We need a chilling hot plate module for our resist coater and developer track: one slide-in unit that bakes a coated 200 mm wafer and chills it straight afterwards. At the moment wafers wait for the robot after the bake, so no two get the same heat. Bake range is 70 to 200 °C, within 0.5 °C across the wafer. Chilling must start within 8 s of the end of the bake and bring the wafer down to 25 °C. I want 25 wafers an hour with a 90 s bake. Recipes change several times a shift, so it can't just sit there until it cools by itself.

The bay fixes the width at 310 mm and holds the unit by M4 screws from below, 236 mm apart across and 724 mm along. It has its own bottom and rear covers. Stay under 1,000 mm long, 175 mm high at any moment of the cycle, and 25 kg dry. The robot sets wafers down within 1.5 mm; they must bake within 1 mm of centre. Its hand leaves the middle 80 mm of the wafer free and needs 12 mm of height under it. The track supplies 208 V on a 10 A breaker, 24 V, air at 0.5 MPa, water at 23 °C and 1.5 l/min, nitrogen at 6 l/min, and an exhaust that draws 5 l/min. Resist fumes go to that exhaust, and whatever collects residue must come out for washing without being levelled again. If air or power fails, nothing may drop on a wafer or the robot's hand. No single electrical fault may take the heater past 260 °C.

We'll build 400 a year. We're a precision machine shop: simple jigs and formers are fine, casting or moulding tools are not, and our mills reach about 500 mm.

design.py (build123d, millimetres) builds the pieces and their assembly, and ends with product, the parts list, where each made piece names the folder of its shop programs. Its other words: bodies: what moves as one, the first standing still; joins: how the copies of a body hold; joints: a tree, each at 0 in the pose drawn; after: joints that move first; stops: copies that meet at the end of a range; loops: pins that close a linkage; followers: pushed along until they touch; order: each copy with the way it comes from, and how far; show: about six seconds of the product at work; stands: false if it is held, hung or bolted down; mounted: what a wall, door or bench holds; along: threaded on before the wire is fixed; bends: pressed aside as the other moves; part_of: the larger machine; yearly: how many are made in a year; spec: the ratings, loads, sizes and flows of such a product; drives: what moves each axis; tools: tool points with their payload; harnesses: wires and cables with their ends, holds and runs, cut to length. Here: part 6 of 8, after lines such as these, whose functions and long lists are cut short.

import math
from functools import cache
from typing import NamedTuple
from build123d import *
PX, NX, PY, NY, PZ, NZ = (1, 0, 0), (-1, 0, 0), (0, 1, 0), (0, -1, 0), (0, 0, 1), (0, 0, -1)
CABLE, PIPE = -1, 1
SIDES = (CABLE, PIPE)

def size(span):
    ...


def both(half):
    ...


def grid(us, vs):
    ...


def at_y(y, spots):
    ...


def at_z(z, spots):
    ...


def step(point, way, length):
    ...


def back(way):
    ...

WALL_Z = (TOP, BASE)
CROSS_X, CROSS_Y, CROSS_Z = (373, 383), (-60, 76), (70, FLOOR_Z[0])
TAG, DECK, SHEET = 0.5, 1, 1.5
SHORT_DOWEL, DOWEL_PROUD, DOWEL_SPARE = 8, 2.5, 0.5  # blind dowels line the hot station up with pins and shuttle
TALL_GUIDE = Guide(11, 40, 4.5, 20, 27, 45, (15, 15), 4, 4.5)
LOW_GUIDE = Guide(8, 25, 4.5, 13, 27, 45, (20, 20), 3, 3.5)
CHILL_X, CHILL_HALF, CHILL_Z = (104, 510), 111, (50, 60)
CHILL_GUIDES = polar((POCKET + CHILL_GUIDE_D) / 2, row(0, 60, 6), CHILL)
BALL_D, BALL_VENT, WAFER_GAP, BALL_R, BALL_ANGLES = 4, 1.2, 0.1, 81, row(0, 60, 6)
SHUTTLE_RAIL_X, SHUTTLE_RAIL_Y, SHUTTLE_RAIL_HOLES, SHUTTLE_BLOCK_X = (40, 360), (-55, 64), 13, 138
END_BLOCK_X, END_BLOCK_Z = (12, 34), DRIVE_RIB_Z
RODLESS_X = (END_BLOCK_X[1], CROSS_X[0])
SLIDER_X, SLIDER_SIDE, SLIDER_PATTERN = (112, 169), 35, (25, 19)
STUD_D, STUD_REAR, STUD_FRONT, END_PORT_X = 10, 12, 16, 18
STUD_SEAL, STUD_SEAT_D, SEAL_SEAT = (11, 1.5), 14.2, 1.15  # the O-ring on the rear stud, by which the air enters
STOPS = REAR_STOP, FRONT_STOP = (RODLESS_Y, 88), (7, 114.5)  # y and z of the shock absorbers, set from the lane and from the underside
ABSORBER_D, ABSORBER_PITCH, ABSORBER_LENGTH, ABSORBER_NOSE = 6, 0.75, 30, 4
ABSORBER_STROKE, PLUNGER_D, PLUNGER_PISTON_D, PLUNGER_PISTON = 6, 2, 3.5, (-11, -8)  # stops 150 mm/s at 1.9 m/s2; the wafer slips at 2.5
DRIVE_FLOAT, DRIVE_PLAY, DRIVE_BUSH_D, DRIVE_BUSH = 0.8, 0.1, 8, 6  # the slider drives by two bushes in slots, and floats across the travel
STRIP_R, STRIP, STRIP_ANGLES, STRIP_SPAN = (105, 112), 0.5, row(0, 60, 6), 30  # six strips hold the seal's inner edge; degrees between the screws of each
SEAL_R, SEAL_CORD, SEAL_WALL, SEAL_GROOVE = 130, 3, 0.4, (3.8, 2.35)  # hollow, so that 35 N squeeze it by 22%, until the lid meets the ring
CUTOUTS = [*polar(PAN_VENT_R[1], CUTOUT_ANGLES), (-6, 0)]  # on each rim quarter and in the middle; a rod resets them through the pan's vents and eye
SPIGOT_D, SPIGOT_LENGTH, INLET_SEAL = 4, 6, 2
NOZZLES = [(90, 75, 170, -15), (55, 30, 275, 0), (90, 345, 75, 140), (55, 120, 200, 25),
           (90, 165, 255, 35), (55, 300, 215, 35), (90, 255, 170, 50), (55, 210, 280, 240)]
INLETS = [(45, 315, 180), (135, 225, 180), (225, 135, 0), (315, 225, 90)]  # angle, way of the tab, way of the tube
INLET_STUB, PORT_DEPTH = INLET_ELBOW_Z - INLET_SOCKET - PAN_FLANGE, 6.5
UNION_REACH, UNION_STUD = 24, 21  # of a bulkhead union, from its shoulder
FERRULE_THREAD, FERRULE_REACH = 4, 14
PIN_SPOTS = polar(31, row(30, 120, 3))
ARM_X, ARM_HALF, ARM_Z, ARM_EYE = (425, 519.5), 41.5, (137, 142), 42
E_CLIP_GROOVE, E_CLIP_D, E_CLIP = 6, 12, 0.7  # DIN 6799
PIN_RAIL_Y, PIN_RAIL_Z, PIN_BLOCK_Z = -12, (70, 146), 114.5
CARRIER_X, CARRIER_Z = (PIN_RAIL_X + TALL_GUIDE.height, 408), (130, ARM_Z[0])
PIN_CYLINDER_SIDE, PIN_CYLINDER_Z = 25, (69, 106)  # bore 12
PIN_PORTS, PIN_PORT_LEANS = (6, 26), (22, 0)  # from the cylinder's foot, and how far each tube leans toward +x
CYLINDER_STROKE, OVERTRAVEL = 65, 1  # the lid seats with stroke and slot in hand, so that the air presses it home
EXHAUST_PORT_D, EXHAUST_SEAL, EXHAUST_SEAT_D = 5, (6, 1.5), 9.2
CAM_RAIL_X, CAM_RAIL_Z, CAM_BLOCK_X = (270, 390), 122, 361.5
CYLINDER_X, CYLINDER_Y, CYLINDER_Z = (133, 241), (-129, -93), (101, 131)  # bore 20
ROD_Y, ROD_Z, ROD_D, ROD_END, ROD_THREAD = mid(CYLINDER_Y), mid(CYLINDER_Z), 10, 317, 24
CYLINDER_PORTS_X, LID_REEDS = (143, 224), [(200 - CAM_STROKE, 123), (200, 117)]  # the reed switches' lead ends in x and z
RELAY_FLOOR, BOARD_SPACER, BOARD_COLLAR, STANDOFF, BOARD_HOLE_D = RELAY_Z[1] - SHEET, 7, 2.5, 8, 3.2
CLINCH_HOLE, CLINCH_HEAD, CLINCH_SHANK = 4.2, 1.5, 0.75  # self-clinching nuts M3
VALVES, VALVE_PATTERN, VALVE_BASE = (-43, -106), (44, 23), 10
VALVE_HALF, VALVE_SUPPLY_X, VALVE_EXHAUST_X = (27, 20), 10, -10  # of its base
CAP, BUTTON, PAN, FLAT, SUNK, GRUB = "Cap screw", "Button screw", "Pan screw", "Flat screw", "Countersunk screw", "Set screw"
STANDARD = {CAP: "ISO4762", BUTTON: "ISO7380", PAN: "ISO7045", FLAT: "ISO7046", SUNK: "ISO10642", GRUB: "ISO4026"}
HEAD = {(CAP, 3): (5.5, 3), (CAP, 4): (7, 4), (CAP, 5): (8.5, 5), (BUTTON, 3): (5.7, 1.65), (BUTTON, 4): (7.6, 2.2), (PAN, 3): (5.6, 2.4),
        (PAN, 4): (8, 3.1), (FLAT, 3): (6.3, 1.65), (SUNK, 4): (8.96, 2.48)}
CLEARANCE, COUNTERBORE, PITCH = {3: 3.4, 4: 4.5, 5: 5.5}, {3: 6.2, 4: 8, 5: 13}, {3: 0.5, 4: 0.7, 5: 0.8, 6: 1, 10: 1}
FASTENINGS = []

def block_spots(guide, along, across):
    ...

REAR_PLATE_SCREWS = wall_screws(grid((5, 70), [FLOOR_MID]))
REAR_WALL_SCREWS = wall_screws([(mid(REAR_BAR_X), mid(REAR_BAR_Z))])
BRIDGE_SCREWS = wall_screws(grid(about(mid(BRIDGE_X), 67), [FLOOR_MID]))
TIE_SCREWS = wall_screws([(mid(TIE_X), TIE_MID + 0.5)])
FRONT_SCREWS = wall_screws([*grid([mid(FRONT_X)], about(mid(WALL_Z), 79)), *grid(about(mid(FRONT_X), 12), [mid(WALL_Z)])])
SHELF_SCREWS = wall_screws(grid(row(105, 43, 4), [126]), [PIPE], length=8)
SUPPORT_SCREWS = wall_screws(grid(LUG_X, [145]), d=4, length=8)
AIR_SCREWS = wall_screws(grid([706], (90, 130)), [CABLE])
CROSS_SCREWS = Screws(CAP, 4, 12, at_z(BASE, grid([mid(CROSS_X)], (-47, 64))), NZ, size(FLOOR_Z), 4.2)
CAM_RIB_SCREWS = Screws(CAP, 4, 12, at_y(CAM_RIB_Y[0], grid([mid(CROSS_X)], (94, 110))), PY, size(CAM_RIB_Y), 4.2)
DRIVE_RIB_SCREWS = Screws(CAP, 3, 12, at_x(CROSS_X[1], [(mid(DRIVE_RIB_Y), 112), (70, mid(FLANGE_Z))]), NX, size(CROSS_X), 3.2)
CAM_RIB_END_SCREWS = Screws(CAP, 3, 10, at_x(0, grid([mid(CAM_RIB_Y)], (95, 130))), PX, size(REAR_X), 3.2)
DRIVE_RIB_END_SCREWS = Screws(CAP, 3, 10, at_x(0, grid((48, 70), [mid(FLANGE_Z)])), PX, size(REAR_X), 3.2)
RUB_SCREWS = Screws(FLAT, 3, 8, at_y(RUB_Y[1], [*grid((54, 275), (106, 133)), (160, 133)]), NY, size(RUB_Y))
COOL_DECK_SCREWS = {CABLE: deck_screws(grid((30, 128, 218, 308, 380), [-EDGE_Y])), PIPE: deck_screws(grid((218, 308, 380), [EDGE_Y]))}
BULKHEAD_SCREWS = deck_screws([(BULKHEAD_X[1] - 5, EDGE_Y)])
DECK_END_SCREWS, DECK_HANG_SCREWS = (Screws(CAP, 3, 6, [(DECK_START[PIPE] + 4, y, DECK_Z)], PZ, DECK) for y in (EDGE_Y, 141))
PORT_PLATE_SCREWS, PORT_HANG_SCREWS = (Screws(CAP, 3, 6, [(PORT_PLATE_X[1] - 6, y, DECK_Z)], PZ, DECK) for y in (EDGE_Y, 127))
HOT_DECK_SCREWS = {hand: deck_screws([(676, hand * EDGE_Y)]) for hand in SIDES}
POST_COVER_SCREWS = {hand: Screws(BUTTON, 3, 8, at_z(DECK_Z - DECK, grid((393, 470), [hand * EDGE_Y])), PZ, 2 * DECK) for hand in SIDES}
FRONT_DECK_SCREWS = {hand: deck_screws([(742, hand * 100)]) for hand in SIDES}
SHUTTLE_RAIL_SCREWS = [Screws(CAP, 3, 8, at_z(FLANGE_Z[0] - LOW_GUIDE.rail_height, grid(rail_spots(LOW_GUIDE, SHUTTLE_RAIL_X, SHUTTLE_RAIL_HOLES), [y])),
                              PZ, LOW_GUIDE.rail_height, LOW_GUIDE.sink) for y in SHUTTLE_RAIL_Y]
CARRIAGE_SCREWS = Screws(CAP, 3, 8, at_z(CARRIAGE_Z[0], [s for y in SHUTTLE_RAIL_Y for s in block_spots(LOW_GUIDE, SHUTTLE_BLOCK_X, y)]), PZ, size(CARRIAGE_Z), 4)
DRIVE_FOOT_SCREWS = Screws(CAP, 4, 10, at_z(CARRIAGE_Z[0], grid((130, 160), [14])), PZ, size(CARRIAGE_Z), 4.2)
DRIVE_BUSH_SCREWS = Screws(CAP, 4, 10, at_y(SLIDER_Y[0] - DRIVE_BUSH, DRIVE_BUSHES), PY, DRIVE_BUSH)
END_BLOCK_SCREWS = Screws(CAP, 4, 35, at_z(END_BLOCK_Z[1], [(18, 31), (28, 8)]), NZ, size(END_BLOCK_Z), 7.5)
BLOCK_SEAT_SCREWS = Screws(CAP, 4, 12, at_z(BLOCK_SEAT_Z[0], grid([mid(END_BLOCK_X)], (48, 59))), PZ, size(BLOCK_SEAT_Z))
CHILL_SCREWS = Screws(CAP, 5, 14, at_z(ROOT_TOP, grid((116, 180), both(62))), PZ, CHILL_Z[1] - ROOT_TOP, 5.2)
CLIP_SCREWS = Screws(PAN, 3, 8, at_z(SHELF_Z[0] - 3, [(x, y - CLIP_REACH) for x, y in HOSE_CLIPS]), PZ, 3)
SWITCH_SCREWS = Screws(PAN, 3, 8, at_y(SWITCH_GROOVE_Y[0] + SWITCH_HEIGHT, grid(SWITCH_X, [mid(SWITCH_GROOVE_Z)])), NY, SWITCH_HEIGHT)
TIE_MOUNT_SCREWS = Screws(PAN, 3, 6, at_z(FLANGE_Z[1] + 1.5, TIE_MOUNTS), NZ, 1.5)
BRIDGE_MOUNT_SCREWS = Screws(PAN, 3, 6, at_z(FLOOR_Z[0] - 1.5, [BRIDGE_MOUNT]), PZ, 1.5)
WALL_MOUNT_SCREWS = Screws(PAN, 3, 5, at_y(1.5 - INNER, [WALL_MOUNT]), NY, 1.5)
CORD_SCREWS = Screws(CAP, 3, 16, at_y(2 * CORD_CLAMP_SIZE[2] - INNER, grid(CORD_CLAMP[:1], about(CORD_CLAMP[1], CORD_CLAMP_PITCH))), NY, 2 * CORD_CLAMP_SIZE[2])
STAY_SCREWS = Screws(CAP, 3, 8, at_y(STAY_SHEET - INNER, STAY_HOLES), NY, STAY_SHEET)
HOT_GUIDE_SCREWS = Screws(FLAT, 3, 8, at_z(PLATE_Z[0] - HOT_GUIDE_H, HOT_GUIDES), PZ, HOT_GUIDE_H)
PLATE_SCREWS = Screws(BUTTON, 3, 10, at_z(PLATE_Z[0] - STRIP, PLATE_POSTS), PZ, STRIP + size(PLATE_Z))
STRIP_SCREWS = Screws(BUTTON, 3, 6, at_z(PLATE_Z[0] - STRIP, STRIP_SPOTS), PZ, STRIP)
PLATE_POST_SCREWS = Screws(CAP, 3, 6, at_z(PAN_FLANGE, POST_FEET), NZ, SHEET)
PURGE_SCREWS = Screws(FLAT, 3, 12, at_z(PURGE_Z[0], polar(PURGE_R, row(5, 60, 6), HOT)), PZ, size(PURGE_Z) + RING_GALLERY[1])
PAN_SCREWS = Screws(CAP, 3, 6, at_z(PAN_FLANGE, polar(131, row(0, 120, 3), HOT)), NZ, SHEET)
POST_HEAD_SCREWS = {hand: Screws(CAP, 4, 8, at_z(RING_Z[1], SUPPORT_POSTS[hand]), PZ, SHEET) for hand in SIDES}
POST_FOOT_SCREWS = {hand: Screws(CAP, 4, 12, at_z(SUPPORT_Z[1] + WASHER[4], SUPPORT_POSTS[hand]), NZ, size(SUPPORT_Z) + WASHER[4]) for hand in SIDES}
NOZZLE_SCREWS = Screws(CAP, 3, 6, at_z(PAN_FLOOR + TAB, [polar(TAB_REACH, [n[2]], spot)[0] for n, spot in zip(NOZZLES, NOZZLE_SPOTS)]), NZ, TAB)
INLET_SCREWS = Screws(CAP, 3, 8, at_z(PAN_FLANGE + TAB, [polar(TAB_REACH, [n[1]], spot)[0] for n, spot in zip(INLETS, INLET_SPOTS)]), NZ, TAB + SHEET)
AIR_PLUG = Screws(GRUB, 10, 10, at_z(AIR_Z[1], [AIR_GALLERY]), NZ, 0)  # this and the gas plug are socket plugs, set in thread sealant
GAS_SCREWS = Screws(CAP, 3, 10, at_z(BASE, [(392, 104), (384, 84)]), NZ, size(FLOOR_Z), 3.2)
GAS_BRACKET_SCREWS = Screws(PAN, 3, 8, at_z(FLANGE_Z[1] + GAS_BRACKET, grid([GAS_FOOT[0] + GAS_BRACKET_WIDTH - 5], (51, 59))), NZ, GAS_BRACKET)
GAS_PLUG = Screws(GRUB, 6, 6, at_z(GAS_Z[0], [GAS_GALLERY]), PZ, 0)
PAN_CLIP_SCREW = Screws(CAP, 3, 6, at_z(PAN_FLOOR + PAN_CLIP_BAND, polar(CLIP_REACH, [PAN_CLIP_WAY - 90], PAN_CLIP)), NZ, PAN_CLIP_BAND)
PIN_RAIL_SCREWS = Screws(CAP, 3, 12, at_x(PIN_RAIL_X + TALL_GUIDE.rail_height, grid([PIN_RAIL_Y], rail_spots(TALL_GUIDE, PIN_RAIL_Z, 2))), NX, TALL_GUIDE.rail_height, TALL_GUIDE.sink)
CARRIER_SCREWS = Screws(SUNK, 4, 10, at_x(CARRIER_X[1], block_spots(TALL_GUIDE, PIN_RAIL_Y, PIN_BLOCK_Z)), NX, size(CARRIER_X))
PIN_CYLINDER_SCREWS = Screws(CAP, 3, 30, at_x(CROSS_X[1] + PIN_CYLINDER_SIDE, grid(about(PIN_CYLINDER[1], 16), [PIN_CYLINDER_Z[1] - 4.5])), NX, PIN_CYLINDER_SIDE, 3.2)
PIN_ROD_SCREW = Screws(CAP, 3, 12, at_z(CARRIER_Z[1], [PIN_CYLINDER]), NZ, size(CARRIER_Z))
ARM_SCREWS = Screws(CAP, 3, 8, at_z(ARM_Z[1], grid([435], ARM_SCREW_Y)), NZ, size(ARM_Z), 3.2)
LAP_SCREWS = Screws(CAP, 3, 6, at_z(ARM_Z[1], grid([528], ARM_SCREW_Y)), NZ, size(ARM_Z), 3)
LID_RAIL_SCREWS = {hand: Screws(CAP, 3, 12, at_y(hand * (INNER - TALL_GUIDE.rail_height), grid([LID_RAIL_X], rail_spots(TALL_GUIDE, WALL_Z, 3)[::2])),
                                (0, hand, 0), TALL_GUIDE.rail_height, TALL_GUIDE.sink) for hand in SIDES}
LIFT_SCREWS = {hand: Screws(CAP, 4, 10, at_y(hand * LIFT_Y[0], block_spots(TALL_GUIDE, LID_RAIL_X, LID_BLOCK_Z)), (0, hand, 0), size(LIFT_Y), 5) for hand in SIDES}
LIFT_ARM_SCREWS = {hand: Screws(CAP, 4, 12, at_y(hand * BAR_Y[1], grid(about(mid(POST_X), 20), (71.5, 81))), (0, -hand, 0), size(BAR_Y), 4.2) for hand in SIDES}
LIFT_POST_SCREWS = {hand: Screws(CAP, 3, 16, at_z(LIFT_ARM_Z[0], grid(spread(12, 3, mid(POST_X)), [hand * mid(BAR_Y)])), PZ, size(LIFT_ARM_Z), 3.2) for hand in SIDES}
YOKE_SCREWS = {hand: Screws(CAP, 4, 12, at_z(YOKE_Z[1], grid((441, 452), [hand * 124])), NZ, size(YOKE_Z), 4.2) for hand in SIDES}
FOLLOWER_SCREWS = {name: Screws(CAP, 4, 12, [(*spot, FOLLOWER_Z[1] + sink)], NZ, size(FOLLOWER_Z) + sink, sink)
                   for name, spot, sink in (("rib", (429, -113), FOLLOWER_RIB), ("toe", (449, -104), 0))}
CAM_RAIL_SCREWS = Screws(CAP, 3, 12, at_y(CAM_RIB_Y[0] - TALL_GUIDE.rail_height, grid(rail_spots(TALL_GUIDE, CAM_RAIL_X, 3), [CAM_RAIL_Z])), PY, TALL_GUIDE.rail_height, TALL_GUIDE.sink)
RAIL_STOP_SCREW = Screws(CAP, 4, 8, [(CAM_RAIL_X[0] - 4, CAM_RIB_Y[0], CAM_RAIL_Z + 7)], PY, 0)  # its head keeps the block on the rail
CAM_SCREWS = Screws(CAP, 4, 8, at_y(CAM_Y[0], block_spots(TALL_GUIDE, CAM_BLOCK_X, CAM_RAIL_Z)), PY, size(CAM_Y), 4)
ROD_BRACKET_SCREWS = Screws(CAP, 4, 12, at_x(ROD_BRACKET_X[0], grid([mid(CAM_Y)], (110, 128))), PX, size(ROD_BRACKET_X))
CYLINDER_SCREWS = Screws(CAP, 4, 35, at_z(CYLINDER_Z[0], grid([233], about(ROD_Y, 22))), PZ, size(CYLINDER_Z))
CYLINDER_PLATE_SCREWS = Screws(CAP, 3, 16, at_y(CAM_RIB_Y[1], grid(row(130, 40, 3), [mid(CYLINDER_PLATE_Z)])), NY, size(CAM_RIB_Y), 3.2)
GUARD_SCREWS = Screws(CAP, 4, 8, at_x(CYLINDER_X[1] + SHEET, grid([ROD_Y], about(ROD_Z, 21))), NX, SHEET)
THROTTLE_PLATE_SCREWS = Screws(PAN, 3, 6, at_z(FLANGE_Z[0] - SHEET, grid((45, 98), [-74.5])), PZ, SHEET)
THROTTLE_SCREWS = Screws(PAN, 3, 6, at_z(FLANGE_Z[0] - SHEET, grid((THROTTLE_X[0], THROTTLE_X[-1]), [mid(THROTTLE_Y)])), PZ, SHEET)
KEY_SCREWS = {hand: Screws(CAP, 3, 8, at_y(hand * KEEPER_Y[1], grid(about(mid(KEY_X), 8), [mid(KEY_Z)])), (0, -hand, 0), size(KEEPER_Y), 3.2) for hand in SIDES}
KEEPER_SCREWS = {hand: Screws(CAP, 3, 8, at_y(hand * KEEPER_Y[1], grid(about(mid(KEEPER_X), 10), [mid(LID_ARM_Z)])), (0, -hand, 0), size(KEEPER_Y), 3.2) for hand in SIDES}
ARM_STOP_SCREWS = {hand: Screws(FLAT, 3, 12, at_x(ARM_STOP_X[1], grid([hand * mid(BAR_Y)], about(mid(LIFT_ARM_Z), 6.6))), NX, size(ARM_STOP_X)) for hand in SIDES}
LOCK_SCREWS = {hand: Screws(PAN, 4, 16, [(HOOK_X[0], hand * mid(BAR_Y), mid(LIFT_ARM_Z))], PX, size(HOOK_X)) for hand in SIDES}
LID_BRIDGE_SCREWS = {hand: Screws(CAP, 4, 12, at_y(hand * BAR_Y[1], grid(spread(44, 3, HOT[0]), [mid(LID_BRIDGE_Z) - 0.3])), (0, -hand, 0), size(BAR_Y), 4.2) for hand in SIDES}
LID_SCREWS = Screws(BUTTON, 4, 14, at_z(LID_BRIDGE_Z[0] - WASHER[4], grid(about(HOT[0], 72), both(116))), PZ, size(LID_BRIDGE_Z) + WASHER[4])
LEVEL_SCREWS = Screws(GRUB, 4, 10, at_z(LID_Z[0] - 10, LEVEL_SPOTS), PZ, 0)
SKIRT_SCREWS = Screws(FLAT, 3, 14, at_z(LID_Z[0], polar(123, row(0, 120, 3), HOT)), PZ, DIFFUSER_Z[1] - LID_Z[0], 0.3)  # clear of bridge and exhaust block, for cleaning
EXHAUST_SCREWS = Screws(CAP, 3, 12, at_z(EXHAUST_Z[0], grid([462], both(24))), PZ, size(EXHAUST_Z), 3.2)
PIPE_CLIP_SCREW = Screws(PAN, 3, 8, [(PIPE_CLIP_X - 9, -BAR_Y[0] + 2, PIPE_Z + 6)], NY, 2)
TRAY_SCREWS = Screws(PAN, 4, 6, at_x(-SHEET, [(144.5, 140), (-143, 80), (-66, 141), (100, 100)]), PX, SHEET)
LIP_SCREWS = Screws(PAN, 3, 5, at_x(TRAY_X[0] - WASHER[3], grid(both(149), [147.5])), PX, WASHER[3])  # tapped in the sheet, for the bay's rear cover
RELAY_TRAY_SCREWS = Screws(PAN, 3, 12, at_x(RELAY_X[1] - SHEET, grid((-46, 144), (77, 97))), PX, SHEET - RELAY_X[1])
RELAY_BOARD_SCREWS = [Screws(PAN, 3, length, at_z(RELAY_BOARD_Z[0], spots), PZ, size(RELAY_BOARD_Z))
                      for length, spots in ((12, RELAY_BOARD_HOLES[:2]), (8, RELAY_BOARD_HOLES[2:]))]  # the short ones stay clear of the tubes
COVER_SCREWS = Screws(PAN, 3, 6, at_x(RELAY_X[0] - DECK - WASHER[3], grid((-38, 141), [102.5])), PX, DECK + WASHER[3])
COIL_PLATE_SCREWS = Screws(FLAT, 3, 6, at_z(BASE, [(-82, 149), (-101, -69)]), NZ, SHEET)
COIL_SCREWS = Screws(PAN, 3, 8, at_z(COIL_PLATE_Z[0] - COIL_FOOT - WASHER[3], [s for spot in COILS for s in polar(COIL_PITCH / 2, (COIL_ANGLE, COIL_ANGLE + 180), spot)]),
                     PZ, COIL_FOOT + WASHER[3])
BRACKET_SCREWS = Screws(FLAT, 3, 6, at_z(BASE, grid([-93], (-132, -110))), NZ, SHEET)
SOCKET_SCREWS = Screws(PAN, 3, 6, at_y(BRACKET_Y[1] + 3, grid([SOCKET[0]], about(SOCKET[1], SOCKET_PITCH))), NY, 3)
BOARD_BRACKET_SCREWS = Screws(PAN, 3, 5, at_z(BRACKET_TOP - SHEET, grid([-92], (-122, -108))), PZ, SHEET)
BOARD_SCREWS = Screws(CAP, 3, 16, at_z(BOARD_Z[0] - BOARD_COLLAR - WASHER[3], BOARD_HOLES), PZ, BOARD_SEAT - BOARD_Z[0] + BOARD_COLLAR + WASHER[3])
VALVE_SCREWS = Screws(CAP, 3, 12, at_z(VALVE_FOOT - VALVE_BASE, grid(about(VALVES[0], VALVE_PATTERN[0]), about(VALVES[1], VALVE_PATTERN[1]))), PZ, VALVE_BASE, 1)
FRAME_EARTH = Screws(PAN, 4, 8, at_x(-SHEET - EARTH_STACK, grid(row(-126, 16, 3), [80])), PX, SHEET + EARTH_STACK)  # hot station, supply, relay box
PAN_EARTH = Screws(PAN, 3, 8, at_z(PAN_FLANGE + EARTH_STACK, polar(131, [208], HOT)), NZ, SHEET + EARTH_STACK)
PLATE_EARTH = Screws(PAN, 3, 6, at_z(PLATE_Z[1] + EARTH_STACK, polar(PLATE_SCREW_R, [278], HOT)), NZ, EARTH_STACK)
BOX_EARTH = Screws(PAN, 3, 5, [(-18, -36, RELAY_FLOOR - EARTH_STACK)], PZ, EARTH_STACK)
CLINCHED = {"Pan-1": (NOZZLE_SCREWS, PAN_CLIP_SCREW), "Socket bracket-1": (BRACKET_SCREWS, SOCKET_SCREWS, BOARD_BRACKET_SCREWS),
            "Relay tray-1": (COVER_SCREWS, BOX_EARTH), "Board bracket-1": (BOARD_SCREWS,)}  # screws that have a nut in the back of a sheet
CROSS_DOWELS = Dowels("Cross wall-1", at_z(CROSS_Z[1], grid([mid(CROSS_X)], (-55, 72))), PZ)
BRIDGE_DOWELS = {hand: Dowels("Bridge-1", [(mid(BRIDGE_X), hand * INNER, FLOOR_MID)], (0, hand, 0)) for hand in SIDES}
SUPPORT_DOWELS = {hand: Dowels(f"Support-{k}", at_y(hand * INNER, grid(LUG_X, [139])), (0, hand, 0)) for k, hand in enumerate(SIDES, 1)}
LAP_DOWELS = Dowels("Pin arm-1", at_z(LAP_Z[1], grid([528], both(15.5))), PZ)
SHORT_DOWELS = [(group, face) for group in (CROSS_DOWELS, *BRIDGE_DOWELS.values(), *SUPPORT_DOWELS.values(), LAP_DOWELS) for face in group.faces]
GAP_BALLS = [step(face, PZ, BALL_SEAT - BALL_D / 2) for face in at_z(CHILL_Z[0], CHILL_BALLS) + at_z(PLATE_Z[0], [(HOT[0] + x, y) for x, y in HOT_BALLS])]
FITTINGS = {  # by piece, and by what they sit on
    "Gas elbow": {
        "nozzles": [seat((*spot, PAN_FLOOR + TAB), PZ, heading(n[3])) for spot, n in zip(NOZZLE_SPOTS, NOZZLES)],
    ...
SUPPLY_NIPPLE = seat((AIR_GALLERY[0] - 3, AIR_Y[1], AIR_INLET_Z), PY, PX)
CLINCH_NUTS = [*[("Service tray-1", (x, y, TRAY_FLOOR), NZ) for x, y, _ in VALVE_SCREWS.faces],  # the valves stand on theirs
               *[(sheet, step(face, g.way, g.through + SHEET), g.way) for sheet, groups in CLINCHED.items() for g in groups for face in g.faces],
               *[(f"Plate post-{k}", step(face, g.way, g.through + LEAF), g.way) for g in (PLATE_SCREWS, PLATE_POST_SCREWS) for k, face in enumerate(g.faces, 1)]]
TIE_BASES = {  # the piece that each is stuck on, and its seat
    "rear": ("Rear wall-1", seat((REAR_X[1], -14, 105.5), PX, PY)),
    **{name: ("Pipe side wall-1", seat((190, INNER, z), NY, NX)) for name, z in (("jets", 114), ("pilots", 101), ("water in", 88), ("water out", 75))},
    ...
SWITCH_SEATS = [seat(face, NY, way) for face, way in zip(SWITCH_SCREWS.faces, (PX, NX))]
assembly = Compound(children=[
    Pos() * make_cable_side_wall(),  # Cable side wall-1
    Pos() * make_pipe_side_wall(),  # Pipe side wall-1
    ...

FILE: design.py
# ---------------------------------------------------------------- Bill of pieces
def named(piece, last, first=1):
    return [f"{piece}-{k}" for k in range(first, last + 1)]


def fittings(piece, key):
    table = FITTINGS[piece]
    first = sum(len(table[other]) for other in list(table)[:list(table).index(key)])
    return named(piece, first + len(table[key]), first + 1)


def bases(copy):
    """The tie bases that are stuck on this copy."""
    return [f"Tie base-{k}" for k, (on, _) in enumerate(TIE_BASES.values(), 1) if on == copy]


def heads(*groups):
    """The copies of groups of screws, or of a group on each side."""
    return [copy for group in groups for one in (group.values() if isinstance(group, dict) else [group]) for copy in one.copies]


def dowels_of(*groups):
    return [f"Short dowel-{k}" for k, (group, _) in enumerate(SHORT_DOWELS, 1) if group in groups]


def made(material, finish, *names):
    return {name: {"folder": name.lower().replace(" ", "_"), "material": material, "finish": finish} for name in names}


def thread(d, start, way, length, male=False, pitch=None):
    return {"male": male, "d": d, "pitch": pitch or PITCH[d], "from": start, "to": step(start, way, length)}


def bought(name, material, finish, grams, threads=()):
    return {"bought": name, "material": material, "finish": finish, "grams": grams, **({"threads": list(threads)} if threads else {})}


def guide_set(rail, runner, guide, length, grams):
    name = f"linear ball guide size 12, height {guide.height}, rail {length}"
    taps = [thread(guide.thread, (*spot, guide.height), NZ, guide.depth) for spot in block_spots(guide, 0, 0)]
    return {rail: bought(name, "stainless steel 440C", "stainless steel", grams[0]), runner: bought(name, "stainless steel 440C", "blackened steel", grams[1], taps)}


def screw_piece(group):
    piece = {"bought": f"{STANDARD[group.kind]} M{group.d}x{group.length}", "material": STAINLESS, "finish": "stainless steel"}
    if group.kind == FLAT:
        cone = HEAD[FLAT, group.d][1]
        piece["threads"] = [thread(group.d, (0, 0, -cone), NZ, group.length - cone, True)]
    return piece


ALUMINIUM, STAINLESS, WETTED = "aluminium 6061-T6", "stainless steel 304", "stainless steel 316"
M5_STEM = [thread(5, (0, 0, 0), NZ, 4, True)]
RODLESS = "magnet-coupled rodless air cylinder, bore 15, stroke 260"
LID_CYLINDER = f"air cylinder, bore 20, stroke {CYLINDER_STROKE}, magnet piston"
PIN_AIR_CYLINDER = "compact air cylinder, bore 12, stroke 20, magnet piston"
ABSORBER = f"hydraulic shock absorber M6 x 0.75, stroke {ABSORBER_STROKE}, 1 J, multi-orifice for low speed, spring return"
SLIDER_HOLES = grid(both(SLIDER_PATTERN[0] / 2), both(SLIDER_PATTERN[1] / 2))

PIECES = {
    **made(ALUMINIUM, "anodised aluminium", "Cable side wall", "Pipe side wall", "Front wall", "Rear wall", "Rear plate", "Bridge", "Tie bar", "Cross wall",
           "Cam rib", "Drive rib", "Block seat", "Hose shelf", "End block", "Drive bracket", "Carriage", "Support", "Air manifold", "Purge manifold", "Pin carrier",
           "Cylinder plate", "Yoke", "Cable side slider", "Pipe side slider", "Lift post", "Lift arm", "Cable side lid arm",
           "Pipe side lid arm", "Arm stop", "Cable side keeper", "Pipe side keeper", "Key", "Lid bridge", "Exhaust block", "Bulkhead plate"),
    **made(ALUMINIUM, "dark grey hard anodised aluminium", "Chill plate", "Hot plate"),
    **made(ALUMINIUM, "nickel", "Pin arm", "Pin plate", "Chamber ring", "Purge ring", "Lid", "Lid skirt", "Follower bracket", "Rod bracket"),
    **made("steel C45", "nickel", "Cam"),
    **made("aluminium 5052-H32", "aluminium", "Union bracket", "Transformer plate", "Name plate", "Serial tag", "Diffuser"),
    **made(STAINLESS, "stainless steel", "Cable side deck", "Pipe side deck", "Port plate", "Hot deck", "Post cover", "Support post", "Nozzle", "Purge inlet", "Screw tab",
           "Pin holder", "Cable stay", "Rod guard", "Throttle plate", "Service tray", "Board bracket", "Plate post", "Locating post", "Rim strip"),
    **made(STAINLESS, "polished stainless steel", "Pan", "Relay tray", "Relay cover", "Socket bracket"),
    **made(WETTED, "stainless steel", "Water tube", "Exhaust fork", "Exhaust pipe", "Purge pipe"),
    **made("cast epoxy", "#3c4046 plastic", "Tube potting"),
    **made("PEEK", "#d8ceb4 plastic", "Chill guide", "Hot guide"),
    **made("PTFE", "white plastic", "Pin bush"),
    **made("polyimide film", "white plastic", "Rim seal"),
    **made("PA6 cast", "#e6e0c8 plastic", "Cord clamp"),
    **made("acetal (POM)", "#3a2f36 plastic", "Rub strip"),
    **made("ceramic Al2O3", "white ceramic", "Lift pin"),
    **made("FR4", "green", "Monitor board", "Relay board"),
    **guide_set("Shuttle rail", "Shuttle guide block", LOW_GUIDE, size(SHUTTLE_RAIL_X), (200, 55)),
    **guide_set("Lid rail", "Lid guide block", TALL_GUIDE, size(WALL_Z), (73, 80)),
    **guide_set("Pin rail", "Pin guide block", TALL_GUIDE, size(PIN_RAIL_Z), (63, 80)),
    **guide_set("Cam rail", "Cam guide block", TALL_GUIDE, size(CAM_RAIL_X), (100, 80)),
    "Rodless cylinder tube": bought(RODLESS, STAINLESS, "polished stainless steel", 170, [
        thread(STUD_D, (0, 0, 0), NZ, STUD_REAR, True), thread(STUD_D, (0, 0, size(RODLESS_X)), PZ, STUD_FRONT, True),
        thread(5, (0, 0, size(RODLESS_X) + STUD_FRONT), NZ, 6)]),
    "Rodless cylinder slider": bought(RODLESS, ALUMINIUM, "anodised aluminium", 170, [thread(4, spot, PY, 5) for spot in at_y(-SLIDER_SIDE / 2, SLIDER_HOLES)]),
    "Rodless cylinder piston": bought(RODLESS, "free-cutting steel 11SMnPb30", "nickel", 45),
    "Lid cylinder": bought(LID_CYLINDER, ALUMINIUM, "anodised aluminium", 220, [
        *[thread(4, (0, 0, z - ROD_Z), NX, 8) for _, _, z in GUARD_SCREWS.faces],
        *[thread(5, (x - CYLINDER_X[1], 0, -size(CYLINDER_Z) / 2), PZ, 5) for x in CYLINDER_PORTS_X]]),
    "Lid cylinder rod": bought(LID_CYLINDER, STAINLESS, "chrome", 75, [thread(6, (ROD_END - CYLINDER_X[1], 0, 0), PX, ROD_THREAD, True)]),
    "Pin cylinder": bought(PIN_AIR_CYLINDER, ALUMINIUM, "anodised aluminium", 48, [thread(5, (0, -PIN_CYLINDER_SIDE / 2, z), PY, 5) for z in PIN_PORTS]),
    "Pin cylinder rod": bought(PIN_AIR_CYLINDER, STAINLESS, "chrome", 10, [thread(3, (0, 0, CARRIER_Z[0] - PIN_CYLINDER_Z[0]), NZ, 6)]),
    "Cam follower": bought("cam follower 12 x 8, stud M4", "bearing steel 100Cr6", "steel", 8, [thread(4, (0, 0, -5), NZ, 6, True)]),
    "Shock absorber": bought(ABSORBER, STAINLESS, "stainless steel", 4, [thread(ABSORBER_D, (0, 0, -ABSORBER_NOSE), NZ, ABSORBER_LENGTH - ABSORBER_NOSE, True, ABSORBER_PITCH)]),
    "Shock absorber rod": bought(ABSORBER, "stainless steel 440C", "chrome", 0.6),
    "Absorber nut": bought("lock nut M6 x 0.75, 8 across flats", STAINLESS, "stainless steel", 0.5, [thread(ABSORBER_D, (0, 0, 0), PZ, 2, pitch=ABSORBER_PITCH)]),
    "Gap ball": bought(f"sapphire ball {BALL_D}", "crystal sapphire", "clear", 0.13),
    "Water elbow": bought("twin-ferrule union elbow 6", WETTED, "stainless steel", 45),
    "Purge elbow": bought("twin-ferrule reducing elbow 6 to 3", WETTED, "stainless steel", 28),
    "Exhaust union": bought("twin-ferrule union 6", WETTED, "stainless steel", 24),
    "Bulkhead union": bought("bulkhead union 6, M10 x 1", WETTED, "stainless steel", 32, [thread(STUD_D, (0, 0, 0), NZ, UNION_STUD, True)]),
    "Ferrule nut": bought("union nut M10 x 1 with ferrules, tube 6", WETTED, "stainless steel", 9, [thread(STUD_D, (0, 0, 0), PZ, FERRULE_THREAD)]),
    "Bulkhead washer": bought("spacer 13 x 10.2 x 4", "PTFE", "white plastic", 0.5),
    "Leak sensor": bought("optical water leak sensor 24 V, 24 across, with lead", "PP", "white plastic", 8),
    "Hose sleeve": bought("heat-shrink sleeve 11 x 21", "FEP", "#dfe4ea plastic", 1),
    "Pan clip": bought("stand-off cable clamp 13", STAINLESS, "stainless steel", 3),
    "Hose end": bought("crimped tube-stub end 6 of a braided PTFE hose", WETTED, "stainless steel", 20),
    "Hose clip": bought("P-clip 11", "PA6", "white plastic", 1),
    "Pipe clip": bought("stand-off pipe clip 6", "PA6", "#e6e0c8 plastic", 1),
    "Tie mount": bought("cable tie mount, screw fixing M3", "PA6", "#e6e0c8 plastic", 0.5),
    "Tie base": bought("self-adhesive cable tie base 12.5", "PA6", "#e6e0c8 plastic", 0.4),
    "Cable clip": bought("self-adhesive locking cable clamp 13", "PA6", "#e6e0c8 plastic", 1),
    "Gas elbow": bought("miniature hose elbow M5 to tube 3", STAINLESS, "stainless steel", 5, M5_STEM),
    "Gas nipple": bought("miniature hose nipple M5 to tube 3", STAINLESS, "stainless steel", 4, M5_STEM),
    "Mini elbow": bought("miniature hose elbow M5 to tube 4", STAINLESS, "stainless steel", 5, M5_STEM),
    "Dual speed controller": bought("low-flow dual speed controller, meter-in and meter-out, elbow M5 to air tube 4", "brass C360", "nickel", 12, M5_STEM),
    "Nipple": bought("miniature hose nipple M5 to tube 4", STAINLESS, "stainless steel", 4, M5_STEM),
    "Supply nipple": bought("miniature hose nipple M5 to tube 6", STAINLESS, "stainless steel", 6, M5_STEM),
    "Suction elbow": bought("miniature hose elbow M5 to tube 6", STAINLESS, "stainless steel", 7, M5_STEM),
    "Pipe elbow": bought("twin-ferrule male elbow M5 to pipe 4", WETTED, "stainless steel", 6, M5_STEM),
    "Cup plug": bought("pressed-in cup plug 12 x 4", STAINLESS, "stainless steel", 1),
    "Speed controller bank": bought("bank of six speed controllers with pilot checks, tube 4", "PBT-GF30", "black plastic", 70,
                                    [thread(3, step(face, PZ, SHEET), PZ, 6) for face in THROTTLE_SCREWS.faces]),
    "Shutter coupling": bought("push-in straight union 4", "PBT-GF30", "black plastic", 3),
    "Tube coupling": bought("push-in straight union 6", "PBT-GF30", "black plastic", 4),
    "Push-in collet": bought("push-in cartridge 4", "acetal (POM)", "#2f6fd0 plastic", 0.5),
    "Coupling collet": bought("push-in cartridge 6", "acetal (POM)", "#2f6fd0 plastic", 0.7),
    "Purge valve": bought("air-operated in-line gas valve, normally closed, tube 6 to pipe 4", WETTED, "stainless steel", 25),
    "Valve manifold": bought("manifold of five solenoid valves 24 V 0.5 W: 3/2 normally closed, 5/2 spring return, three 5/3 exhaust centre with two coils",
                             ALUMINIUM, "light grey plastic", 180, [thread(5, (VALVE_EXHAUST_X, VALVE_HALF[1], VALVE_BASE / 2), NY, 5)]),
    "Silencer": bought("sintered exhaust silencer M5", "HDPE", "white plastic", 0.5, M5_STEM),
    "Heater foil": bought("etched polyimide foil heater 208 V 1400 W, seven zones", "polyimide", "#3b2410 plastic", 35),
    "Zone sensor": bought("platinum temperature sensor Pt100, 3 x 6", "ceramic Al2O3", "white ceramic", 0.3),
    "Thermal cutout": bought("thermal cut-out 220 C 250 V 10 A, manual reset, stud M3", "ceramic steatite", "white ceramic", 6, [thread(3, (0, 0, 0), NZ, 3, True)]),
    "Current transformer": bought("current transformer 50 A, hole 5.8", "PBT-GF30", "black plastic", 12),
    "Heater socket": bought("panel socket for a latching Mini-Fit 2x8 plug, 600 V 9 A", "PBT-GF30 V0", "black plastic", 14),
    "Shuttle switch": bought("magnetic position switch 24 V", "PBT-GF30", "black plastic", 3),
    "Reed switch": bought("reed switch 24 V for a round groove 4, with clamp screw", "PBT-GF30", "black plastic", 2),
    "Clinch nut": bought("self-clinching nut M3 for stainless sheet", "stainless steel 440C", "stainless steel", 0.4, [thread(3, (0, 0, CLINCH_HEAD), NZ, CLINCH_HEAD + CLINCH_SHANK)]),
    **{f"Lock washer M{d}": bought(f"toothed lock washer DIN 6798 A, M{d}", STAINLESS, "stainless steel", grams) for d, grams in ((3, 0.06), (4, 0.14))},
    "Drive bush": bought(f"spacer {DRIVE_BUSH_D} x 4.2 x {DRIVE_BUSH}", STAINLESS, "stainless steel", 1.7),
    "Tray spacer": bought("spacer 6 x 3.2 x 4.5", STAINLESS, "stainless steel", 0.7),
    "Standoff": {"bought": f"STANDOFF M3x{STANDOFF}", "material": "stainless steel 440C", "finish": "stainless steel"},
    "Board spacer": bought("spacer 7 x 3.2 x 7", "PA6", "white plastic", 0.3),
    "Board collar": bought("spacer 7 x 3.2 x 2.5", "PA6", "white plastic", 0.1),
    "Lid seal": bought("endless hollow seal, tube 3 x 2.2, 55 Shore A, for a groove of 260", "rubber FKM", "black rubber", 6) | {"tube": SEAL_CORD},
    **{name: {"bought": f"ORING {bore}x{cord}", "material": "rubber FKM"}
       for name, (bore, cord) in {"Inlet seal": (SPIGOT_D, INLET_SEAL), "Exhaust seal": EXHAUST_SEAL, "Stud seal": STUD_SEAL}.items()},
    **{name: {"bought": standard, "material": STAINLESS, "finish": "stainless steel"} for name, standard in {
        "Dowel": "ISO2338 3x10", "Short dowel": "ISO2338 3x8", "Thin nut M10": "ISO4035 M10x1", "Nut M6": "ISO4032 M6", "Nut M4": "ISO4032 M4",
        "Thin nut M4": "ISO4035 M4", "Washer M4": "ISO7089 M4", "Washer M3": "ISO7089 M3", "E-clip": f"DIN6799 {E_CLIP_GROOVE}"}.items()},

    **{group.name: screw_piece(group) for group in FASTENINGS}}
PIECES["Rim seal"]["flexible"] = True
PIECES["Chill guide"]["threads"] = [thread(3, (0, 0, 0), NZ, 6, True)]
PIECES["Chill plate"]["threads"] = [thread(3, spot, PZ, size(CHILL_Z)) for spot in at_z(CHILL_Z[0], CHILL_GUIDES)]
PIECES["End block"]["threads"] = [thread(ABSORBER_D, (END_BLOCK_X[1], *REAR_STOP), NX, size(END_BLOCK_X), pitch=ABSORBER_PITCH)]
PIECES["Cross wall"]["threads"] = [thread(ABSORBER_D, (CROSS_X[0], *FRONT_STOP), PX, size(CROSS_X), pitch=ABSORBER_PITCH)]
PIECES["Air manifold"]["threads"] = [thread(5, tuple(SUPPLY_NIPPLE.position), NY, PORT_DEPTH)]
PIECES["Pin holder"]["threads"] = [thread(3, (0, 0, 0), NZ, size(ARM_Z), True)]
PIECES["Pin plate"]["threads"] = [thread(3, spot, PZ, size(ARM_Z)) for spot in at_z(ARM_Z[0], PIN_SPOTS)]

BODIES = {
    "frame": ["Cross wall-1"],
    "shuttle": ["Carriage-1", "Drive bracket-1", "Rodless cylinder slider-1", "Rodless cylinder piston-1", "Chill plate-1", "Water tube-1", "Tube potting-1",
                *named("Shuttle guide block", 2), *named("Chill guide", 6), *named("Gap ball", 6), *named("Water elbow", 2), *named("Hose end", 2),
                *named("Hose sleeve", 2), *named("Dowel", 4, 3), *named("Drive bush", 2), *heads(CARRIAGE_SCREWS, DRIVE_FOOT_SCREWS, DRIVE_BUSH_SCREWS, CHILL_SCREWS)],
    "pins": ["Pin carrier-1", "Pin guide block-1", "Pin cylinder rod-1", "Pin arm-1", "Pin plate-1", *named("Pin holder", 3), *named("Lift pin", 3),
             *heads(CARRIER_SCREWS, PIN_ROD_SCREW, ARM_SCREWS, LAP_SCREWS), *dowels_of(LAP_DOWELS)],
    "rear absorber": ["Shock absorber rod-1"],
    "front absorber": ["Shock absorber rod-2"],
    "cam": ["Cam-1", "Cam guide block-1", "Rod bracket-1", "Lid cylinder rod-1", *named("Nut M6", 2), *heads(CAM_SCREWS, ROD_BRACKET_SCREWS)],
    "lid": ["Yoke-1", "Follower bracket-1", "Cam follower-1", "Nut M4-1", "Lid bridge-1", "Lid-1", "Lid skirt-1", "Diffuser-1", "Exhaust block-1", "Exhaust fork-1",
            "Exhaust pipe-1", "Exhaust union-1", "Pipe clip-1", *named("Washer M4", 8, 5), *named("Thin nut M4", 4),
            *[f"{hand} side {piece}-1" for hand in ("Cable", "Pipe") for piece in ("slider", "lid arm", "keeper")],
            *[copy for piece in ("Lid guide block", "Lift post", "Lift arm", "Arm stop", "Dowel", "Key", "Exhaust seal") for copy in named(piece, 2)],
            *heads(LIFT_SCREWS, LIFT_ARM_SCREWS, YOKE_SCREWS, FOLLOWER_SCREWS, KEY_SCREWS, KEEPER_SCREWS, ARM_STOP_SCREWS, LOCK_SCREWS,
                   LIFT_POST_SCREWS, LID_BRIDGE_SCREWS, LID_SCREWS, LEVEL_SCREWS, SKIRT_SCREWS, EXHAUST_SCREWS, PIPE_CLIP_SCREW)]}

JET_BODIES = [*named("Nozzle", len(NOZZLES)), *named("Purge inlet", len(INLETS))]
JOINS = [
    *[[copy, "Chill plate-1", "glue"] for copy in ("Water tube-1", "Tube potting-1")],  # bedded in heat-conducting epoxy
    *[[ball, "Chill plate-1", "glue"] for ball in named("Gap ball", 6)],
    *[[copy, "Hot plate-1", "glue"] for copy in ("Heater foil-1", "Rim seal-1", *named("Gap ball", len(GAP_BALLS), 7), *named("Zone sensor", 7))],  # high-temperature polyimide cement, 300 C
    *[[pin, holder, "glue"] for pin, holder in zip(named("Lift pin", 3), named("Pin holder", 3))],  # on the plate, with their tips level on a gauge
    *[[body, tab, "braze"] for body, tab in zip(JET_BODIES, named("Screw tab", len(JET_BODIES)))],  # nickel filler, in vacuum
    *[[f"Clinch nut-{k}", sheet, "press"] for k, (sheet, _, _) in enumerate(CLINCH_NUTS, 1)],
    *[[post, "Relay tray-1", "press"] for post in named("Standoff", 4)],
    ["Rodless cylinder piston-1", "Rodless cylinder slider-1", "magnet"],
    ["Lid seal-1", "Purge ring-1", "press"],  # stretched 1.5% onto its groove's inner wall
    *[[dowel, piece, "press"] for dowel, piece in zip(named("Dowel", 4), named("Arm stop", 2) + ["Carriage-1"] * 2)],
    *[[f"Short dowel-{k}", group.copy, "press"] for k, (group, _) in enumerate(SHORT_DOWELS, 1)],
    *[[switch, case, "clamp"] for switch, case in zip(named("Reed switch", 4), ["Lid cylinder-1"] * 2 + ["Pin cylinder-1"] * 2)],  # wedged by their own set screws
    *[[elbow, "Water tube-1", "crimp"] for elbow in named("Water elbow", 2)],  # each crimp is a pair of ferrules, swaged on by a nut that undoes
    *[[elbow, end, "crimp"] for elbow, end in zip(named("Water elbow", 4), named("Hose end", 4))],
    *[[elbow, inlet, "crimp"] for elbow, inlet in zip(named("Purge elbow", 4), named("Purge inlet", 4))],
    ["Exhaust union-1", "Exhaust pipe-1", "crimp"],
    *[[fitting, "Purge pipe-1", "crimp"] for fitting in ("Pipe elbow-1", "Purge valve-1")],
    *[[sleeve, end, "press"] for sleeve, end in zip(named("Hose sleeve", 4), named("Hose end", 4))],  # shrunk on with hot air
    *[[plug, "Front wall-1", "press"] for plug in named("Cup plug", 2)],
    *[[clip, sleeve, "clamp"] for clip, sleeve in zip(named("Hose clip", 2), named("Hose sleeve", 4, 3))],
    ["Pipe clip-1", "Exhaust pipe-1", "clamp"],
    ["Exhaust pipe-1", "Exhaust fork-1", "weld"],  # TIG
    ["Exhaust fork-1", "Exhaust block-1", "glue"],  # polyimide cement, 300 C
    *[[collet, body, "press"] for collet, body in zip(named("Push-in collet", 16), ["Speed controller bank-1"] * 12 + sorted(named("Shutter coupling", 2) * 2))],
    *[[collet, "Tube coupling-1", "press"] for collet in named("Coupling collet", 2)],
    *[[f"Tie base-{k}", on, "glue"] for k, (on, _) in enumerate(TIE_BASES.values(), 1)],  # these and the rest stick by their own adhesive backs
    *[[clip, "Cable side wall-1", "glue"] for clip in named("Cable clip", 2)],
    ["Name plate-1", "Socket bracket-1", "glue"],
    ["Serial tag-1", "Relay cover-1", "glue"]]


# ---------------------------------------------------------------- Order of assembly
def put(what, way, travel, *groups):
    """Puts one copy or several, then the screws that hold them."""
    return [{"put": [what] if isinstance(what, str) else what, "from": way, "travel": travel}, *fasten(*groups)]


def fasten(*groups):
    flat = [one for group in groups for one in (group.values() if isinstance(group, dict) else [group])]
    return [{"put": g.copies, "from": back(g.way), "travel": g.length + g.sink + 1} for g in flat]


def bench(name, first, *steps):
    return {"group": name, "steps": [{"put": [first] if isinstance(first, str) else first}, *steps]}


def clinch(sheet):
    return [s for k, (on, _, way) in enumerate(CLINCH_NUTS, 1) if on == sheet for s in put(f"Clinch nut-{k}", way, 3)]


def dowel(*groups):
    return [s for group in groups for s in put(dowels_of(group), group.way, SHORT_DOWEL)]


def earth(screws, *washers):
    return put([f"Lock washer M{screws.d}-{k}" for k in washers], back(screws.way), 3, screws)


def coupled(body, collets, places, way, travel):
    name = body.lower()  # a push-in union is sold with its collets in
    return [bench(name, body, *[s for copy, port in zip(collets, places) for s in put(copy, Plane(port).z_dir, 6)]), *put(f"@{name}", way, travel)]


def wall_unit(hand, name, k):
    inward, outward = (0, -hand, 0), (0, hand, 0)
    clips = put([*named("Cable clip", 2), "Tie mount-4"], inward, 5, WALL_MOUNT_SCREWS) if hand == CABLE else []
    return [
        bench(f"{name} lift", f"{name} side slider-1",
              *put(f"Lift post-{k}", outward, 10, LIFT_ARM_SCREWS[hand]), *put(f"Lift arm-{k}", NZ, 10, LIFT_POST_SCREWS[hand]),
              *put(f"Key-{k}", outward, 6, KEY_SCREWS[hand]),
              *put(f"Arm stop-{k}", PX, 8, ARM_STOP_SCREWS[hand]), *put(f"Dowel-{k}", PX, 12)),
        bench(f"{name} support", f"Support-{k}", *dowel(SUPPORT_DOWELS[hand])),
        bench(f"{name} wall", f"{name} side wall-1",
              *put(f"Lid rail-{k}", inward, 15, LID_RAIL_SCREWS[hand]), *put(f"Lid guide block-{k}", NZ, 50),
              *put(f"@{name} lift", inward, 40, LIFT_SCREWS[hand]),
              *put(f"@{name} support", inward, 20, SUPPORT_SCREWS[hand]), *put(bases(f"{name} side wall-1"), inward, 5), *clips)]


ORDER = [
    {"put": ["Cross wall-1"]}, *dowel(CROSS_DOWELS),
    *put("Drive rib-1", NX, 10, DRIVE_RIB_SCREWS), *put("Shuttle rail-2", NZ, 15, SHUTTLE_RAIL_SCREWS[1]), *put("Shuttle guide block-2", NX, 125),
    *put("Block seat-1", NZ, 10, BLOCK_SEAT_SCREWS), *put(bases("Block seat-1"), NZ, 5), *put(bases("Drive rib-1"), PZ, 5),
    *put(named("Shuttle switch", 2), PY, 10, SWITCH_SCREWS), *put(named("Tie mount", 2), PZ, 10, TIE_MOUNT_SCREWS),
    bench("gas union", "Union bracket-1", *put("Bulkhead union-2", PX, 20), *put("Thin nut M10-3", NX, 18), *put("Ferrule nut-2", NX, 6)),
    *put("@gas union", PZ, 40, GAS_BRACKET_SCREWS),
    bench("front stop", ["Shock absorber-2", "Shock absorber rod-2"], *put("Absorber nut-2", PX, 15)), *put("@front stop", NX, 13),
    bench("rear stop", ["Shock absorber-1", "Shock absorber rod-1"], *put("Absorber nut-1", NX, 21)),
    bench("shuttle drive", ["Rodless cylinder tube-1", "Rodless cylinder slider-1", "Rodless cylinder piston-1"],
          *put("Stud seal-1", NX, 14), *put("End block-1", NX, 14), *put("@rear stop", PX, 19), *put(fittings("Nipple", "shuttle"), NY, 6)),
    {"put": ["@shuttle drive"], "path": [[-18, 0, 0], [0, -80, 0]]}, *fasten(END_BLOCK_SCREWS),
    *put("Thin nut M10-1", PX, 8), *put(fittings("Mini elbow", "shuttle"), PX, 6),
    bench("lid cylinder", ["Lid cylinder-1", "Lid cylinder rod-1"], *put(named("Reed switch", 2), NX, 95),
          *put("Cylinder plate-1", PZ, 10, CYLINDER_SCREWS), *put(fittings("Mini elbow", "lid"), NZ, 6),
          *put("Rod guard-1", PX, 105, GUARD_SCREWS), *put("Nut M6-1", PX, 22), *put("Rod bracket-1", PX, 16), *put("Nut M6-2", PX, 10)),
    bench("cam rib", "Cam rib-1", *put(bases("Cam rib-1"), NY, 10), *put("Cam rail-1", NY, 15, CAM_RAIL_SCREWS, RAIL_STOP_SCREW),
          *put("@lid cylinder", NY, 10, CYLINDER_PLATE_SCREWS), *put("Rub strip-1", PY, 15, RUB_SCREWS),
          *put("Throttle plate-1", NZ, 5, THROTTLE_PLATE_SCREWS), *put("Speed controller bank-1", PZ, 60, THROTTLE_SCREWS),
          *put(bases("Throttle plate-1"), NZ, 5), *put(named("Push-in collet", 12), PZ, 6)),
    *put("@cam rib", NY, 20, CAM_RIB_SCREWS), *put("Cam guide block-1", PX, 55),
    *put("Cam-1", PX, 60, CAM_SCREWS, ROD_BRACKET_SCREWS),
    *put("Pin rail-1", PX, 15, PIN_RAIL_SCREWS), *put("Pin guide block-1", PZ, 58),
    bench("pin cylinder", ["Pin cylinder-1", "Pin cylinder rod-1"], *put(named("Reed switch", 4, 3), NZ, 32), *put(named("Dual speed controller", 2), NY, 6)),
    *put("@pin cylinder", PX, 30, PIN_CYLINDER_SCREWS), *put("Pin carrier-1", PX, 30, CARRIER_SCREWS, PIN_ROD_SCREW),
    *put("Shuttle rail-1", NZ, 15, SHUTTLE_RAIL_SCREWS[0]), *put("Shuttle guide block-1", NX, 165),
    bench("carriage", "Carriage-1", *put(named("Dowel", 4, 3), NZ, 8), *put("Drive bracket-1", PZ, 5, DRIVE_FOOT_SCREWS)),
    *put("@carriage", NZ, 55, CARRIAGE_SCREWS), *put(named("Drive bush", 2), NY, 12), *put(DRIVE_BUSH_SCREWS.copies, NY, 20),
    bench("rear wall", "Rear wall-1", *put(bases("Rear wall-1"), PX, 5)), *put("@rear wall", NX, 12, CAM_RIB_END_SCREWS, DRIVE_RIB_END_SCREWS),
    bench("follower", "Follower bracket-1", *put("Cam follower-1", PY, 12), *put("Nut M4-1", NY, 8)),
    bench("purge manifold", "Purge manifold-1", *fasten(GAS_PLUG), *put(["Pipe elbow-1", *fittings("Gas elbow", "gas")], PY, 6),
          *put("Purge pipe-1", NX, 8), *put("Purge valve-1", NX, 8)),
    bench("bridge", "Bridge-1", *dowel(*BRIDGE_DOWELS.values()), *put(["Tie mount-3", *bases("Bridge-1")], NZ, 6, BRIDGE_MOUNT_SCREWS)),
    *put("@bridge", PZ, 10, CROSS_SCREWS), *put("@purge manifold", PY, 40, GAS_SCREWS),
    *wall_unit(CABLE, "Cable", 1), *wall_unit(PIPE, "Pipe", 2),
    *put("@Pipe wall", PY, 70, BRIDGE_SCREWS[PIPE], REAR_WALL_SCREWS[PIPE]),
    *put("Yoke-1", NY, 280, YOKE_SCREWS[PIPE]), *put("@follower", NY, 50, FOLLOWER_SCREWS), *put("Tie bar-1", NZ, 15, TIE_SCREWS[PIPE]),
    *put("@Cable wall", NY, 70, BRIDGE_SCREWS[CABLE], REAR_WALL_SCREWS[CABLE], TIE_SCREWS[CABLE], YOKE_SCREWS[CABLE]),
    *put("Cable stay-1", PZ, 15, STAY_SCREWS),
    *[bench(f"hose tail {k}", f"Hose end-{k + 2}", *put(f"Water elbow-{k + 2}", PX, 18), *put(f"Hose sleeve-{k + 2}", NX, 22), *put(f"Hose clip-{k}", NX, 15))
      for k in (1, 2)],
    bench("shelf", "Hose shelf-1", *put("@hose tail 1", NZ, 20), *put("@hose tail 2", NZ, 20, CLIP_SCREWS)),
    *put("@shelf", PZ, 55, SHELF_SCREWS),
    bench("hot plate", "Hot plate-1", *put("Heater foil-1", PZ, 5), *put([*named("Zone sensor", 7), *named("Thermal cutout", len(CUTOUTS))], PZ, 8), *put("Rim seal-1", NZ, 3),
          *put(named("Gap ball", len(GAP_BALLS), 7), NZ, 4), *put(named("Hot guide", 6), NZ, 5, HOT_GUIDE_SCREWS), *earth(PLATE_EARTH, 1)),
    *[bench(f"jet-{k}", f"Screw tab-{k}", *put(body, PZ, 12)) for k, body in enumerate(JET_BODIES, 1)],
    *[bench(post.lower(), post, *clinch(post)) for post in named("Plate post", 3)],
    bench("hot station", "Pan-1", *clinch("Pan-1"), *put(named("Locating post", 2) + named("Support post", 2), PZ, 10, POST_HEAD_SCREWS),
          *[s for post in named("@plate post", 3) for s in put(post, NZ, 20)], *fasten(PLATE_POST_SCREWS),
          *put(named("Pin bush", 3), PZ, 30), *put(named("E-clip", 3), NX, 12),
          *[s for jet in named("@jet", 8) for s in put(jet, PZ, 10)], *fasten(NOZZLE_SCREWS), *put(fittings("Gas elbow", "nozzles"), PZ, 6),
          *put("Chamber ring-1", NZ, 50, PAN_SCREWS), *put(named("Inlet seal", 4), PZ, 4),
          *[s for jet in named("@jet", 12, 9) for s in put(jet, PZ, 8)], *fasten(INLET_SCREWS),
          *put("@hot plate", NZ, 20), *put(named("Rim strip", len(STRIP_ANGLES)), NZ, 5, STRIP_SCREWS, PLATE_SCREWS),
          *put("Purge ring-1", NZ, 8, PURGE_SCREWS), *put("Lid seal-1", NZ, 5),
          *put("Pan clip-1", PZ, 20, PAN_CLIP_SCREW), *earth(PAN_EARTH, 2)),
    *put("@hot station", NZ, 140), *put(named("Washer M4", 4), PZ, 5, POST_FOOT_SCREWS), *put(named("Purge elbow", 4), PZ, 20),
    bench("pin arm", "Pin arm-1", *dowel(LAP_DOWELS), *put("Pin plate-1", PZ, 8, LAP_SCREWS), *put(named("Pin holder", 3), NZ, 8), *put(named("Lift pin", 3), NZ, 8)),
    *put("@pin arm", PZ, 95, ARM_SCREWS),
    bench("air manifold", "Air manifold-1", *fasten(AIR_PLUG), *put([*fittings("Gas nipple", "air"), "Supply nipple-1"], PY, 6),
          *put(fittings("Gas elbow", "air"), NX, 6)),
    *put("@air manifold", PZ, 80, AIR_SCREWS),
    bench("front wall", "Front wall-1", *put("Cup plug-1", NY, 6), *put("Cup plug-2", PY, 6), *put("Suction elbow-1", NX, 6)), *put("@front wall", PX, 30, FRONT_SCREWS),
    bench("bulkhead", "Bulkhead plate-1", *put("Bulkhead washer-1", NZ, 5), *put("Bulkhead union-1", NZ, 20), *put("Thin nut M10-2", PZ, 20),
          *put("Ferrule nut-1", PZ, 6)),
    *put("@bulkhead", NZ, 30, BULKHEAD_SCREWS), *put("Port plate-1", NZ, 5, PORT_PLATE_SCREWS, PORT_HANG_SCREWS),
    *put("Cable side deck-1", NY, 80, COOL_DECK_SCREWS[CABLE]),
    bench("pipe side deck", "Pipe side deck-1", *put(bases("Pipe side deck-1"), PZ, 5)),
    {"put": ["@pipe side deck"], "path": [[0, 0, -34], [0, 80, 0]]}, *fasten(COOL_DECK_SCREWS[PIPE], DECK_END_SCREWS, DECK_HANG_SCREWS),
    *[{"put": [copy], "path": [[0, 0, -10], [0, -hand * 30, 0], [380, 0, 0]]} for copy, hand in zip(named("Hot deck", 2), SIDES)],
    *[{"put": [copy], "path": [[0, 0, -10], [0, -hand * 30, 0], [0, 0, -50]]} for copy, hand in zip(named("Post cover", 2), SIDES)],
    *fasten(HOT_DECK_SCREWS, FRONT_DECK_SCREWS, POST_COVER_SCREWS), {"put": bases("Hot deck-1"), "path": [[0, 0, 2], [0, -33, 0], [0, 0, 25], [0, -30, 0]]},
    bench("chill plate", "Chill plate-1", *put("Water tube-1", PZ, 10), {"put": ["Tube potting-1"], "in_place": "poured"},
          *put([*named("Chill guide", 6), *named("Gap ball", 6)], NZ, 8)),
    *put("@chill plate", NZ, 120, CHILL_SCREWS), *put(named("Water elbow", 2), PZ, 55), *put(named("Hose end", 2), NX, 18), *put(named("Hose sleeve", 2), NX, 22),
    bench("socket", "Socket bracket-1", *clinch("Socket bracket-1"), *put("Heater socket-1", PY, 22, SOCKET_SCREWS), *put("Name plate-1", NX, 3)),
    bench("transformers", "Transformer plate-1", *put(named("Current transformer", 7), NZ, 5), *put(named("Washer M3", 22, 9), NZ, 3, COIL_SCREWS)),
    bench("service tray", "Service tray-1", *clinch("Service tray-1"), *put(bases("Service tray-1"), NZ, 4), *put("@transformers", NZ, 90, COIL_PLATE_SCREWS),
          *put("Valve manifold-1", NZ, 90, VALVE_SCREWS), *put("Silencer-1", NY, 6), *put(named("Washer M3", 2), NX, 3, LIP_SCREWS)),
    *put("@service tray", NX, 10, TRAY_SCREWS), *earth(FRAME_EARTH, 1, 2, 3), *put("@socket", NZ, 95, BRACKET_SCREWS),
    bench("relay tray", "Relay tray-1", *clinch("Relay tray-1"), *put(named("Standoff", 4), PZ, 10), *earth(BOX_EARTH, 3), *put(bases("Relay tray-1"), (-1, 0, -1), 5)),
    *put(named("Tray spacer", 4), NX, 5), *put("@relay tray", NZ, 50, RELAY_TRAY_SCREWS),
    *put("Relay board-1", NZ, 45, *RELAY_BOARD_SCREWS),
    *[{"put": what, "path": [[0, clear, 0], [-20, 0, 0], [0, 0, 55]]} for what, clear in ((["Cord clamp-1"], 18), (["Cord clamp-2"], 18), (CORD_SCREWS.copies, 24))],
    *put("Relay cover-1", NZ, 50), *put(named("Washer M3", 8, 7), NX, 3, COVER_SCREWS), *put("Serial tag-1", NX, 3),
    bench("board bracket", "Board bracket-1", *clinch("Board bracket-1")),
